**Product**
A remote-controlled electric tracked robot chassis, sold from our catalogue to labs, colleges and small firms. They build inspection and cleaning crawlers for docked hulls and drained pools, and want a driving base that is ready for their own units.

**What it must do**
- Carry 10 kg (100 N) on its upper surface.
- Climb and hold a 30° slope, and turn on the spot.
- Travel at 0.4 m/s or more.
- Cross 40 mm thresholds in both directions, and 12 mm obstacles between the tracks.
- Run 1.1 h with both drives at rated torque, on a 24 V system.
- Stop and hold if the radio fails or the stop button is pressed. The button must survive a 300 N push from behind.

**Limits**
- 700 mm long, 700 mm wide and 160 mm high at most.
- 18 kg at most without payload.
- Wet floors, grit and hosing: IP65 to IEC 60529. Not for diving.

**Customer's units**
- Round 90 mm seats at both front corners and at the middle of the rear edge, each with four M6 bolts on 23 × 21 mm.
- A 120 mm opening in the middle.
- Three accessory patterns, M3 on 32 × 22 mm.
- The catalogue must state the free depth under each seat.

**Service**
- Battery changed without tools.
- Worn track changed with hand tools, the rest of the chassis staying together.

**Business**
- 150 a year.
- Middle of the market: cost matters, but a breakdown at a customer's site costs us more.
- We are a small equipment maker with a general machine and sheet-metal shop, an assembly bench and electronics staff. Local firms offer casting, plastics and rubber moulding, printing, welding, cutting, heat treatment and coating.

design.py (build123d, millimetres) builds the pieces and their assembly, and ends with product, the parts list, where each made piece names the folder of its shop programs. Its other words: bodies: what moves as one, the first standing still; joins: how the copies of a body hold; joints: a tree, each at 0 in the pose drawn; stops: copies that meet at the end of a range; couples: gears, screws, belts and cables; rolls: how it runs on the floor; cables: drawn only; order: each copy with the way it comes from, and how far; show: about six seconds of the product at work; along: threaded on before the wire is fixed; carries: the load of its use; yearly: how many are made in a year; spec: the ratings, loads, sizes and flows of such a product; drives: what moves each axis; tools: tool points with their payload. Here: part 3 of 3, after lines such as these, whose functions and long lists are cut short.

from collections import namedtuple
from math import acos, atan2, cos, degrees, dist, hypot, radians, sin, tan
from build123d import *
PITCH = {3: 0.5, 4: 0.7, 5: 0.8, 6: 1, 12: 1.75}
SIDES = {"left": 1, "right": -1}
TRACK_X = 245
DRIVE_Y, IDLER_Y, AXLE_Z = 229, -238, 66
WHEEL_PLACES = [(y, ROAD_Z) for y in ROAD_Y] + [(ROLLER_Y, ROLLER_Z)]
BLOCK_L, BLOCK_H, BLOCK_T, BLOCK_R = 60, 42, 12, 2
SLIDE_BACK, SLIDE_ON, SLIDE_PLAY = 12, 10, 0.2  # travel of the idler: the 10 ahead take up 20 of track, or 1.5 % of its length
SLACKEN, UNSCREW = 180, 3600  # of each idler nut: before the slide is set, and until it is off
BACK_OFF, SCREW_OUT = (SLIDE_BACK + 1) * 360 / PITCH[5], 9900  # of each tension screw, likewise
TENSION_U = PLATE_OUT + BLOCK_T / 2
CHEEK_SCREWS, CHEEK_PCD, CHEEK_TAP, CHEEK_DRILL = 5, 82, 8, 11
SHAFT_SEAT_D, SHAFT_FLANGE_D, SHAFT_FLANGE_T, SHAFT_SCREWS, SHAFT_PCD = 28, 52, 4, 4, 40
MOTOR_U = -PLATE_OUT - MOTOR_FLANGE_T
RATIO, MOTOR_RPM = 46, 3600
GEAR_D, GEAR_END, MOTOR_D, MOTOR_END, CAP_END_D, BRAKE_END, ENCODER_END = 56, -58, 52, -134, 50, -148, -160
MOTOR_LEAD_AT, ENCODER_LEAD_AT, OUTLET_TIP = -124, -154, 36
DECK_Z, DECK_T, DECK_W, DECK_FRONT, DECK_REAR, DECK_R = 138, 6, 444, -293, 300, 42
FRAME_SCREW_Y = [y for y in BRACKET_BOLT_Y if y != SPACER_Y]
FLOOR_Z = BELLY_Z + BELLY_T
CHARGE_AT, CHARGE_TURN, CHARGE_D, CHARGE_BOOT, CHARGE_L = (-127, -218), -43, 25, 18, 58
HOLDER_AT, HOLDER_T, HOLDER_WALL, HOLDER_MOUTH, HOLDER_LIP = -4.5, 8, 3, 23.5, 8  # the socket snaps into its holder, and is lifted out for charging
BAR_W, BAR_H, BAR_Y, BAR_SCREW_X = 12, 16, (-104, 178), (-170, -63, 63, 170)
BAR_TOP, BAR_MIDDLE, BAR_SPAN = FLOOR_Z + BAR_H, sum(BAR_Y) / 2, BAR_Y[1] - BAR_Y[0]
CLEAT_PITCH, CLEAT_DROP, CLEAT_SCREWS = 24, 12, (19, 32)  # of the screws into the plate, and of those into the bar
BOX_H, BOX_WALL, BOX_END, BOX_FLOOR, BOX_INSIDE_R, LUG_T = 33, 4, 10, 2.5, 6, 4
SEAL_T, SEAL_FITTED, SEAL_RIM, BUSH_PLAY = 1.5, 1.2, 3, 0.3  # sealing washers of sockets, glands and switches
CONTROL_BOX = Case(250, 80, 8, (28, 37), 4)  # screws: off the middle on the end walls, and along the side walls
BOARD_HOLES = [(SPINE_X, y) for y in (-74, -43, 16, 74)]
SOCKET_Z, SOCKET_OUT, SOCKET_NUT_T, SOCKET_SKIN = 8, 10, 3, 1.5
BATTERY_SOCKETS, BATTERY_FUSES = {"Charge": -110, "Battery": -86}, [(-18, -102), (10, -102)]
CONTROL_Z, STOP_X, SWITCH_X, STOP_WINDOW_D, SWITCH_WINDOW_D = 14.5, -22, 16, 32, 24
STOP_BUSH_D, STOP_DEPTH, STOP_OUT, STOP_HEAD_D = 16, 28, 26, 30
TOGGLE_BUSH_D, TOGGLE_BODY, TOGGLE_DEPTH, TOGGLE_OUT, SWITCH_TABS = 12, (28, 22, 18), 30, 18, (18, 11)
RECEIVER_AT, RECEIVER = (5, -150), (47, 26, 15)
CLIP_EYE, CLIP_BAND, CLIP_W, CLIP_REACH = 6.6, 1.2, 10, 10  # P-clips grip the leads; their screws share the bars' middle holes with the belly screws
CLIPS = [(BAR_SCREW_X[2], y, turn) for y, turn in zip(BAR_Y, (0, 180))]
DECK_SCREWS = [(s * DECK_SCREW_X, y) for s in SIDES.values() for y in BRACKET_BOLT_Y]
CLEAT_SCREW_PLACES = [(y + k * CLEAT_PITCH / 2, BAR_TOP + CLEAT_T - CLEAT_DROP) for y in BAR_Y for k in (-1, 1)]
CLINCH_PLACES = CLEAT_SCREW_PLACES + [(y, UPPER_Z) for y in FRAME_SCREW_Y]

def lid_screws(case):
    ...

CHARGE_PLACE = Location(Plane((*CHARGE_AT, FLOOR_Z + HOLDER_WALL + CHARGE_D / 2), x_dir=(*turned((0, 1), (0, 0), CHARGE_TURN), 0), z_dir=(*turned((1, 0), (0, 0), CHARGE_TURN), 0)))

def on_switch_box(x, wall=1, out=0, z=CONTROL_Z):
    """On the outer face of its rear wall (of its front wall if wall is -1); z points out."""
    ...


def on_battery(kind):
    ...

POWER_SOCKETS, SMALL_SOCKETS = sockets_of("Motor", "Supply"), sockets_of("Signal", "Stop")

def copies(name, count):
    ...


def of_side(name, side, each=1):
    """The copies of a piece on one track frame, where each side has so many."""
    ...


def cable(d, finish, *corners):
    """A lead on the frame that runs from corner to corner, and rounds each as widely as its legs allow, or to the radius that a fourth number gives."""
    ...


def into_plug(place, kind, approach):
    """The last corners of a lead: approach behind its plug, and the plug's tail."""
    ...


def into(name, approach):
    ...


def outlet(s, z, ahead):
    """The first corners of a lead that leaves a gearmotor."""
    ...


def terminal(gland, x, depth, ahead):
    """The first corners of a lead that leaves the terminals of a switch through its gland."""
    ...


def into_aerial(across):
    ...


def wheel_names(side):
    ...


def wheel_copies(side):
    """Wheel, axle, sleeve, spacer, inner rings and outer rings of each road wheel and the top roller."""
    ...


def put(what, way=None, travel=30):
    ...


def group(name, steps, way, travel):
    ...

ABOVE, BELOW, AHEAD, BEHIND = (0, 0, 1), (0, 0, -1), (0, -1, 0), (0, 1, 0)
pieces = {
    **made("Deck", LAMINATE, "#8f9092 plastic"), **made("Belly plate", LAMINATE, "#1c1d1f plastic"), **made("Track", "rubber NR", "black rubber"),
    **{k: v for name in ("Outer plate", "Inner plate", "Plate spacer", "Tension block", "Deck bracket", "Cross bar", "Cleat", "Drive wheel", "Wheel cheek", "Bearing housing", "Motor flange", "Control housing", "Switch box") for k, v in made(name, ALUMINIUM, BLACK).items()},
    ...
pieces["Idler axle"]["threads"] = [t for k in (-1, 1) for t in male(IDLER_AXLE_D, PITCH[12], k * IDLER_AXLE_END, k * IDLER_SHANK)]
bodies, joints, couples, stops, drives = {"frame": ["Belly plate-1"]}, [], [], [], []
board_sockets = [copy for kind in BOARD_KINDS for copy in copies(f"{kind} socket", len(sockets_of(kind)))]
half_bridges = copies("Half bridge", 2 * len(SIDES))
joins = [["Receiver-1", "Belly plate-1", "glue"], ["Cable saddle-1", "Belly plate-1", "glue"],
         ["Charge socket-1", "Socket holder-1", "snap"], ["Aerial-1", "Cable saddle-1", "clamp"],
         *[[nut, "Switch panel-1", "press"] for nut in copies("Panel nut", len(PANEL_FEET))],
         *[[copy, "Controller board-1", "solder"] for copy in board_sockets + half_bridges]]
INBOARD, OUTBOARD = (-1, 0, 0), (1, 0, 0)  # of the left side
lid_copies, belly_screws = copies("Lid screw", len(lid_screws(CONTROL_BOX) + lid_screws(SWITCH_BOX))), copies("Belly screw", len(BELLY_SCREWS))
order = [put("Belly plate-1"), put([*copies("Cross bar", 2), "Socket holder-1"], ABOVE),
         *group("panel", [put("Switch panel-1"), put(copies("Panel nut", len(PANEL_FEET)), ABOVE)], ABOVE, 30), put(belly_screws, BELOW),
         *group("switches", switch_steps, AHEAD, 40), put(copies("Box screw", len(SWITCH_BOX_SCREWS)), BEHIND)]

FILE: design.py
for side, s in SIDES.items():
    mine = lambda name, each=0: of_side(name, side, each) if each else of_side(name, side)[0]
    out, back, axis = (s, 0, 0), (-s, 0, 0), [1, 0, 0]
    drive, rotor_body, slide, idler_body = (f"{side} {name}" for name in ("drive", "rotor", "tension", "idler"))
    track_copy, housings, blocks, tension_screws = mine("Track"), mine("Bearing housing", 2), mine("Tension block", 2), mine("Tension screw", 2)
    drive_rings = list(zip(mine("Drive bearing inner ring", 2), mine("Drive bearing outer ring", 2)))  # outer side first, as in all pairs
    idler_rings = list(zip(mine("Idler bearing inner ring", 2), mine("Idler bearing outer ring", 2)))
    gearmotor = [mine(name) for name in ("Gearbox", "Gearbox output", "Motor stator", "Motor rotor", "Motor brake", "Motor encoder")]
    count = 2 * len(WHEEL_PLACES)
    washers, bolts = (mine(name, count) + [f"{name}-{2 * count + 1 + list(SIDES).index(side)}"] for name in ("Axle washer", "Axle bolt"))

    bodies[drive] = [*(mine(name) for name in ("Drive shaft", "Drive wheel", "Wheel cheek", "Hub cap", "Hub cap screw", "Gearbox output", "Key")),
                     *mine("Shaft screw", SHAFT_SCREWS), *mine("Cheek screw", CHEEK_SCREWS), *mine("Drive bearing inner ring", 2)]
    bodies[rotor_body] = [mine("Motor rotor")]
    bodies[slide] = [mine("Idler axle"), mine("Idler sleeve"), *mine("Idler spacer", 2), *mine("Idler bearing inner ring", 2)]
    locks, tensioning = ([f"{side} {end} {what}" for end in ("outer", "inner")] for what in ("lock nut", "tension screw"))
    bodies[idler_body] = [mine("Idler"), *mine("Idler bearing outer ring", 2)]
    joints += [{"name": drive, "type": "hinge", "on": "frame", "moves": drive, "at": [s * TRACK_X, DRIVE_Y, AXLE_Z], "axis": axis},
               {"name": rotor_body, "type": "hinge", "on": "frame", "moves": rotor_body, "at": [s * (TRACK_X + MOTOR_U + GEAR_END), DRIVE_Y, AXLE_Z], "axis": axis},
               {"name": slide, "type": "slide", "on": "frame", "moves": slide, "at": [s * TRACK_X, IDLER_Y, AXLE_Z], "axis": list(AHEAD), "range": [-SLIDE_BACK, SLIDE_ON],
                "after": dict.fromkeys(locks, SLACKEN) | dict.fromkeys(tensioning, BACK_OFF), "holds_by": [mine("Idler washer", 2)[0], blocks[0]]},
               {"name": idler_body, "type": "hinge", "on": slide, "moves": idler_body, "at": [s * TRACK_X, IDLER_Y, AXLE_Z], "axis": axis}]
    stops += [{"joint": slide, "at": end, "between": [mine("Idler axle"), mine("Outer plate")]} for end in (-SLIDE_BACK, SLIDE_ON)]
    couples += [{"follows": rotor_body, "drive": drive, "ratio": RATIO, "between": [mine("Motor rotor"), mine("Gearbox output")], "unit": True},
                {"follows": idler_body, "drive": drive, "between": [mine("Idler"), mine("Drive wheel")], "belt": track_copy}]
    drives += [{"joint": drive, "by": [mine("Motor stator"), mine("Motor rotor")], "rated": 5.4, "peak": 10, "speed": round(6 * MOTOR_RPM / RATIO), "brake": True}]
    for name, nut, washer, block_copy, way in zip(locks, mine("Idler nut", 2), mine("Idler washer", 2), blocks, (out, back)):
        bodies[name] = [nut, washer]
        joints += [{"name": name, "type": "screw", "on": slide, "moves": name, "at": [s * TRACK_X, IDLER_Y, AXLE_Z], "axis": list(way), "pitch": PITCH[12], "range": [0, UNSCREW], "comes_out": True}]
        stops += [{"joint": name, "at": 0, "between": [washer, block_copy]}]
    # Turned in alike, both tension screws draw the slide ahead, and the track's pull keeps their heads on the blocks; unscrewed, they come out and free the outer plate.
    for name, screw, block_copy, way in zip(tensioning, tension_screws, blocks, (1, -1)):
        bodies[name] = [screw]
        joints += [{"name": name, "type": "screw", "on": slide, "moves": name, "at": [s * (TRACK_X + way * TENSION_U), IDLER_Y - BLOCK_L / 2, AXLE_Z], "axis": list(AHEAD),
                    "pitch": PITCH[5], "range": [0, SCREW_OUT], "comes_out": True}]
        stops += [{"joint": name, "at": 0, "between": [screw, block_copy]}]
    joins += [[mine("Lip seal"), mine("Motor flange"), "press"], *[[inner, mine("Drive shaft"), "press"] for inner, _ in drive_rings],
              *[[nut, mine("Inner plate"), "press"] for nut in mine("Frame nut", len(CLINCH_PLACES))], *[[cord, track_copy, "overmould"] for cord in mine("Track cord", 2)],
              *[[outer, mine("Idler"), "press"] for _, outer in idler_rings]]

    # Each track unit is built and run on the bench, with its gearmotor, and then goes onto the cross bars as a whole
    steps = [put(mine("Inner plate")), put(mine("Frame nut", len(CLINCH_PLACES)), out), put(housings[1], out),
             *group(f"{side} flange", [put(mine("Motor flange")), put(mine("Lip seal"), back)], back, 20), put(mine("Flange screw", 4), back),
             put(blocks[1], back), put(mine("Block screw", 8)[4:], back), put(mine("Deck bracket", 2) + mine("Cleat", 2), back),
             put(mine("Frame screw", len(FRAME_SCREW_Y)) + mine("Cleat screw", len(CLEAT_SCREW_PLACES)), back, 50),
             put([mine("Plate spacer"), *mine("Wheel axle", len(WHEEL_PLACES))], out),
             put([mine("Bracket washer"), *washers[1:count:2]], back, 50), put([mine("Bracket bolt"), *bolts[1:count:2]], back, 50)]
    for name, (y, z), (wheel, axle, sleeve, spacer, inners, outers) in zip(wheel_names(side), WHEEL_PLACES, wheel_copies(side)):
        bodies[name] = [wheel, *outers]
        joints += [{"name": name, "type": "hinge", "on": "frame", "moves": name, "at": [s * TRACK_X, y, z], "axis": axis}]
        couples += [{"follows": name, "drive": drive, "between": [wheel, mine("Drive wheel")], "belt": track_copy}]
        joins += [[outer, wheel, "press"] for outer in outers]
        steps += [*group(name + " set", [put(wheel), put([inners[1], outers[1]], back), put(sleeve, out), put([inners[0], outers[0]], out)], out, 50), put(spacer, out)]
    steps += [
        *group(f"{side} idler set", [put(mine("Idler")), put(idler_rings[1], back), put(mine("Idler sleeve"), out), put(idler_rings[0], out),
                                     put(mine("Idler axle"), out, 120), put(mine("Idler spacer", 2)[1], back, 50), put(mine("Idler spacer", 2)[0], out, 50)], out, 90),
        *group(f"{side} drive set", [put(mine("Drive shaft")), put(mine("Drive wheel"), out, 50), put(mine("Shaft screw", SHAFT_SCREWS), back), put(mine("Wheel cheek"), out),
                                     put(mine("Cheek screw", CHEEK_SCREWS), out), put(drive_rings[1], back, 40), put(drive_rings[0], out)], out, 70),
        *[put(copy) | {"in_place": "wound"} for copy in (track_copy, *mine("Track cord", 2))],  # the endless track, with its cords in it, is worked over the wheels with the idler drawn back
        *group(f"{side} outer frame", [put(mine("Outer plate")), put(housings[0], back), put(mine("Hub screw", 4), out),
                                       put(blocks[0], out), put(mine("Block screw", 8)[:4], out)], out, 50),
        put(washers[::2], out), put(bolts[::2], out), put(mine("Hub cap"), out), put(mine("Hub cap screw"), out),
        put(tension_screws, AHEAD, 50),
        put(mine("Idler washer", 2)[0], out), put(mine("Idler nut", 2)[0], out), put(mine("Idler washer", 2)[1], back), put(mine("Idler nut", 2)[1], back),
        *group(f"{side} gearmotor", [put(gearmotor), put(mine("Key"), AHEAD)], back, 40), put(mine("Motor screw", 4), back, 170),
        *[put("Panel stay-1", BEHIND)] * (side == "left"),
    ]
    order += [*group(f"{side} track unit", steps, out, 220), put(mine("Bar screw", len(BAR_Y) * len(CLEAT_SCREWS)), ABOVE, 20)]

socket_seals = copies("Socket seal", len(POWER_SOCKETS)) + copies("Small socket seal", len(SMALL_SOCKETS))
order += [
    put("Stay screw-1", BEHIND),
    {"group": "control", "steps": [
        put("Control housing-1"), put("Thermal pad-1", ABOVE, 40),
        {"group": "board", "steps": [put("Controller board-1"), put(half_bridges + board_sockets, ABOVE), put(socket_seals, INBOARD, 20)]},
        put("@board") | {"path": [[SOCKET_OUT + BOX_WALL + 0.5, 0, 0], [0, 0, 50]]},
        put(copies("Socket nut", len(POWER_SOCKETS)) + copies("Small socket nut", len(SMALL_SOCKETS)), INBOARD), put(copies("Board screw", len(BOARD_HOLES)), ABOVE),
        put("Gasket-1", ABOVE), put("Control lid-1", ABOVE), put(lid_copies[:len(lid_screws(CONTROL_BOX))], ABOVE)]},
    put("@control") | {"path": [[0, 0, 20], [0, -10, 0], [0, 0, 100]]},  # its rear lug comes down ahead of the glands
    put(copies("Housing screw", 4) + copies("Shoulder screw", 2), ABOVE, 50),
    {"group": "pack", "steps": [put("Battery-1"), put(["Fuse holder-1", "Charge fuse holder-1"], ABOVE, 40)]},
    put("@pack") | {"path": [[0, -16, 0], [0, 0, 16], [0, -400, 0]]}, put(copies("Thumb screw", 2), ABOVE),
    put([copy.replace("socket", "plug") for copy in board_sockets], INBOARD, 15), put([f"{kind} plug-1" for kind in BATTERY_SOCKETS], OUTBOARD, 15),
    put(copies("Cable clip", len(CLIPS)), ABOVE), put(copies("Clip screw", len(CLIPS)), ABOVE),
    put(["Receiver-1", "Cable saddle-1"], ABOVE), put("Aerial-1", OUTBOARD), put("Charge socket-1", ABOVE),
    put("Deck-1", ABOVE), put(copies("Deck screw", len(DECK_SCREWS)), ABOVE),
]

POWER, SIGNAL, AERIAL = 6, 3.2, 2.4
BLACK_LEAD, GREY_LEAD = "black rubber", "grey plastic"
TAB_X = SWITCH_TABS[0] / 2
CLIP_Z, FRONT_RUN, REAR_RUN = BAR_TOP + CLIP_BAND + CLIP_EYE / 2, BAR_Y[0] + CLIP_REACH, BAR_Y[1] - CLIP_REACH

product = {
    "name": "Electric tracked chassis",
    "yearly": 150,
    "pieces": pieces, "bodies": bodies, "joins": joins, "joints": joints, "stops": stops, "couples": couples, "drives": drives,
    "rolls": {"along": list(AHEAD), "wheels": [[f"{side} drive", of_side("Drive wheel", side)[0]] for side in SIDES]},
    "tools": [{"on": "Deck-1", "at": [0, 0, DECK_Z + DECK_T], "payload_kg": 10}],
    "carries": [{"on": ["Deck-1"], "newtons": 100}],

    # Supply rails
    #   24 V, 14 A peak: battery, its 15 A fuse, battery lead 2 x 1.5 mm2, two-pole main switch, supply lead 2 x 1.5 mm2, board J1
    #   24 V control, 0.5 A: from J1 through the 1.1 A resettable fuse F1, to the converter and the stop button (stop lead, J4)
    #   24 V behind the stop button, 0.45 A: the coil of K1, both brakes, and a resistor that charges the motor rail before K1 closes
    #   24 V motor rail, 13 A peak: from J1 through the 16 A relay K1; while that is open, the suppressor D4 takes what the motors feed back
    #   5 V, 0.2 A: converter U1 on the board, for the controller U2, both encoders and the receiver
    #   29.4 V, 2 A: from the charger, through the charge socket, the charge lead and the pack's 4 A fuse to its protection board
    # Loads and inputs
    #   Left motor, 3.3 A rated and 6.5 A peak: half bridges U3 and U4, J2, left motor lead 4 x 0.75 mm2
    #   Right motor, likewise: half bridges U5 and U6, J3, right motor lead
    #   Both brakes, 0.2 A each, which hold without current: transistor Q2 behind the stop button, two cores of each motor lead
    #   Left and right encoder: J5 and J6, encoder leads
    #   Receiver, with two aerial leads: J7, receiver lead; its stop channel, or a lost signal, opens K1 and lets the brakes close
    "cables": [
        cable(POWER, BLACK_LEAD, *outlet(1, MOTOR_LEAD_AT, 44), (-4, 149, 62), *into("left motor", 56)),
        cable(POWER, BLACK_LEAD, *outlet(-1, MOTOR_LEAD_AT, 44), (-16, 120, 66), *into("right motor", 68)),
        cable(POWER, BLACK_LEAD, *terminal("supply", SWITCH_X + TAB_X, TOGGLE_DEPTH, 40), (6, 140, 90), (6, 80, 70), *into("supply", 44)),
        cable(POWER, BLACK_LEAD, *terminal("battery", SWITCH_X - TAB_X, TOGGLE_DEPTH, 30), (92, 158, 104), (92, REAR_RUN, CLIP_Z, 20), (-28, REAR_RUN, CLIP_Z), *into_plug(on_battery("Battery"), "Battery", 26)),
        cable(SIGNAL, GREY_LEAD, *terminal("stop", STOP_X, STOP_DEPTH - SEAL_FITTED, 18), (40, 168, 104), (16, 120, 64), (80, 140, 56), (84, 84, 56), (40, 84, 56), *into("stop", 24)),
        cable(SIGNAL, GREY_LEAD, *outlet(1, ENCODER_LEAD_AT, 20), (20, 165, 80), (18, 108, 74), (52, 100, 70), (34, 10, 70), *into("left encoder", 30)),
        cable(SIGNAL, GREY_LEAD, *outlet(-1, ENCODER_LEAD_AT, 30), (-40, 84, 84), (36, 72, 80), (22, 0, 72), *into("right encoder", 42)),
        cable(SIGNAL, BLACK_LEAD, (RECEIVER_AT[0] + RECEIVER[0] / 2, RECEIVER_AT[1], FLOOR_Z + 8), (48, RECEIVER_AT[1], FLOOR_Z + 8), (44, -112, 56), *into("receiver", 20)),
        cable(7, BLACK_LEAD, *[(CHARGE_PLACE * Pos(0, 0, CHARGE_BOOT + run)).position for run in (0, 8)], (-50, -246, 24), (30, -230, 24), (110, -190, 36), (96, -130, 44), (94, FRONT_RUN, CLIP_Z, 24),
              (10, FRONT_RUN, CLIP_Z), *into_plug(on_battery("Charge"), "Charge", 24)),
        cable(AERIAL, GREY_LEAD, (RECEIVER_AT[0] - RECEIVER[0] / 2, RECEIVER_AT[1] + 3, 30), (-50, -147, 40), (-110, -147, 40), *into_aerial(2)),
        cable(AERIAL, GREY_LEAD, (RECEIVER_AT[0] - RECEIVER[0] / 2, RECEIVER_AT[1] - 3, 30), (-55, -150, 40), (-98, -170, 40), *into_aerial(-2)),
        cable(2, BLACK_LEAD, (CHARGE_PLACE * Pos(CHARGE_D / 2, 0, 8 - CHARGE_L)).position, (-150, -140, 26), (-112, -166, 26), (CHARGE_PLACE * Pos(CHARGE_D / 2, 0, HOLDER_AT - HOLDER_T)).position),  # tether of the socket's cap
    ],
    "order": order,
    "show": [{"move": {"roll": 700}, "seconds": 2.5}, {"move": {"roll": -200}, "seconds": 2.5}, {"move": {"roll": 0}, "seconds": 1}],
    "spec": {"size": [600, 602, 144], "grams": 16500, "volts": 24, "watts": 170, "run_hours": 1.1,
             "loads": [{"on": "Stop button-1", "newtons": 300, "way": list(AHEAD), "at": list(on_switch_box(STOP_X, 1, SEAL_FITTED + STOP_OUT).position)}]},
}
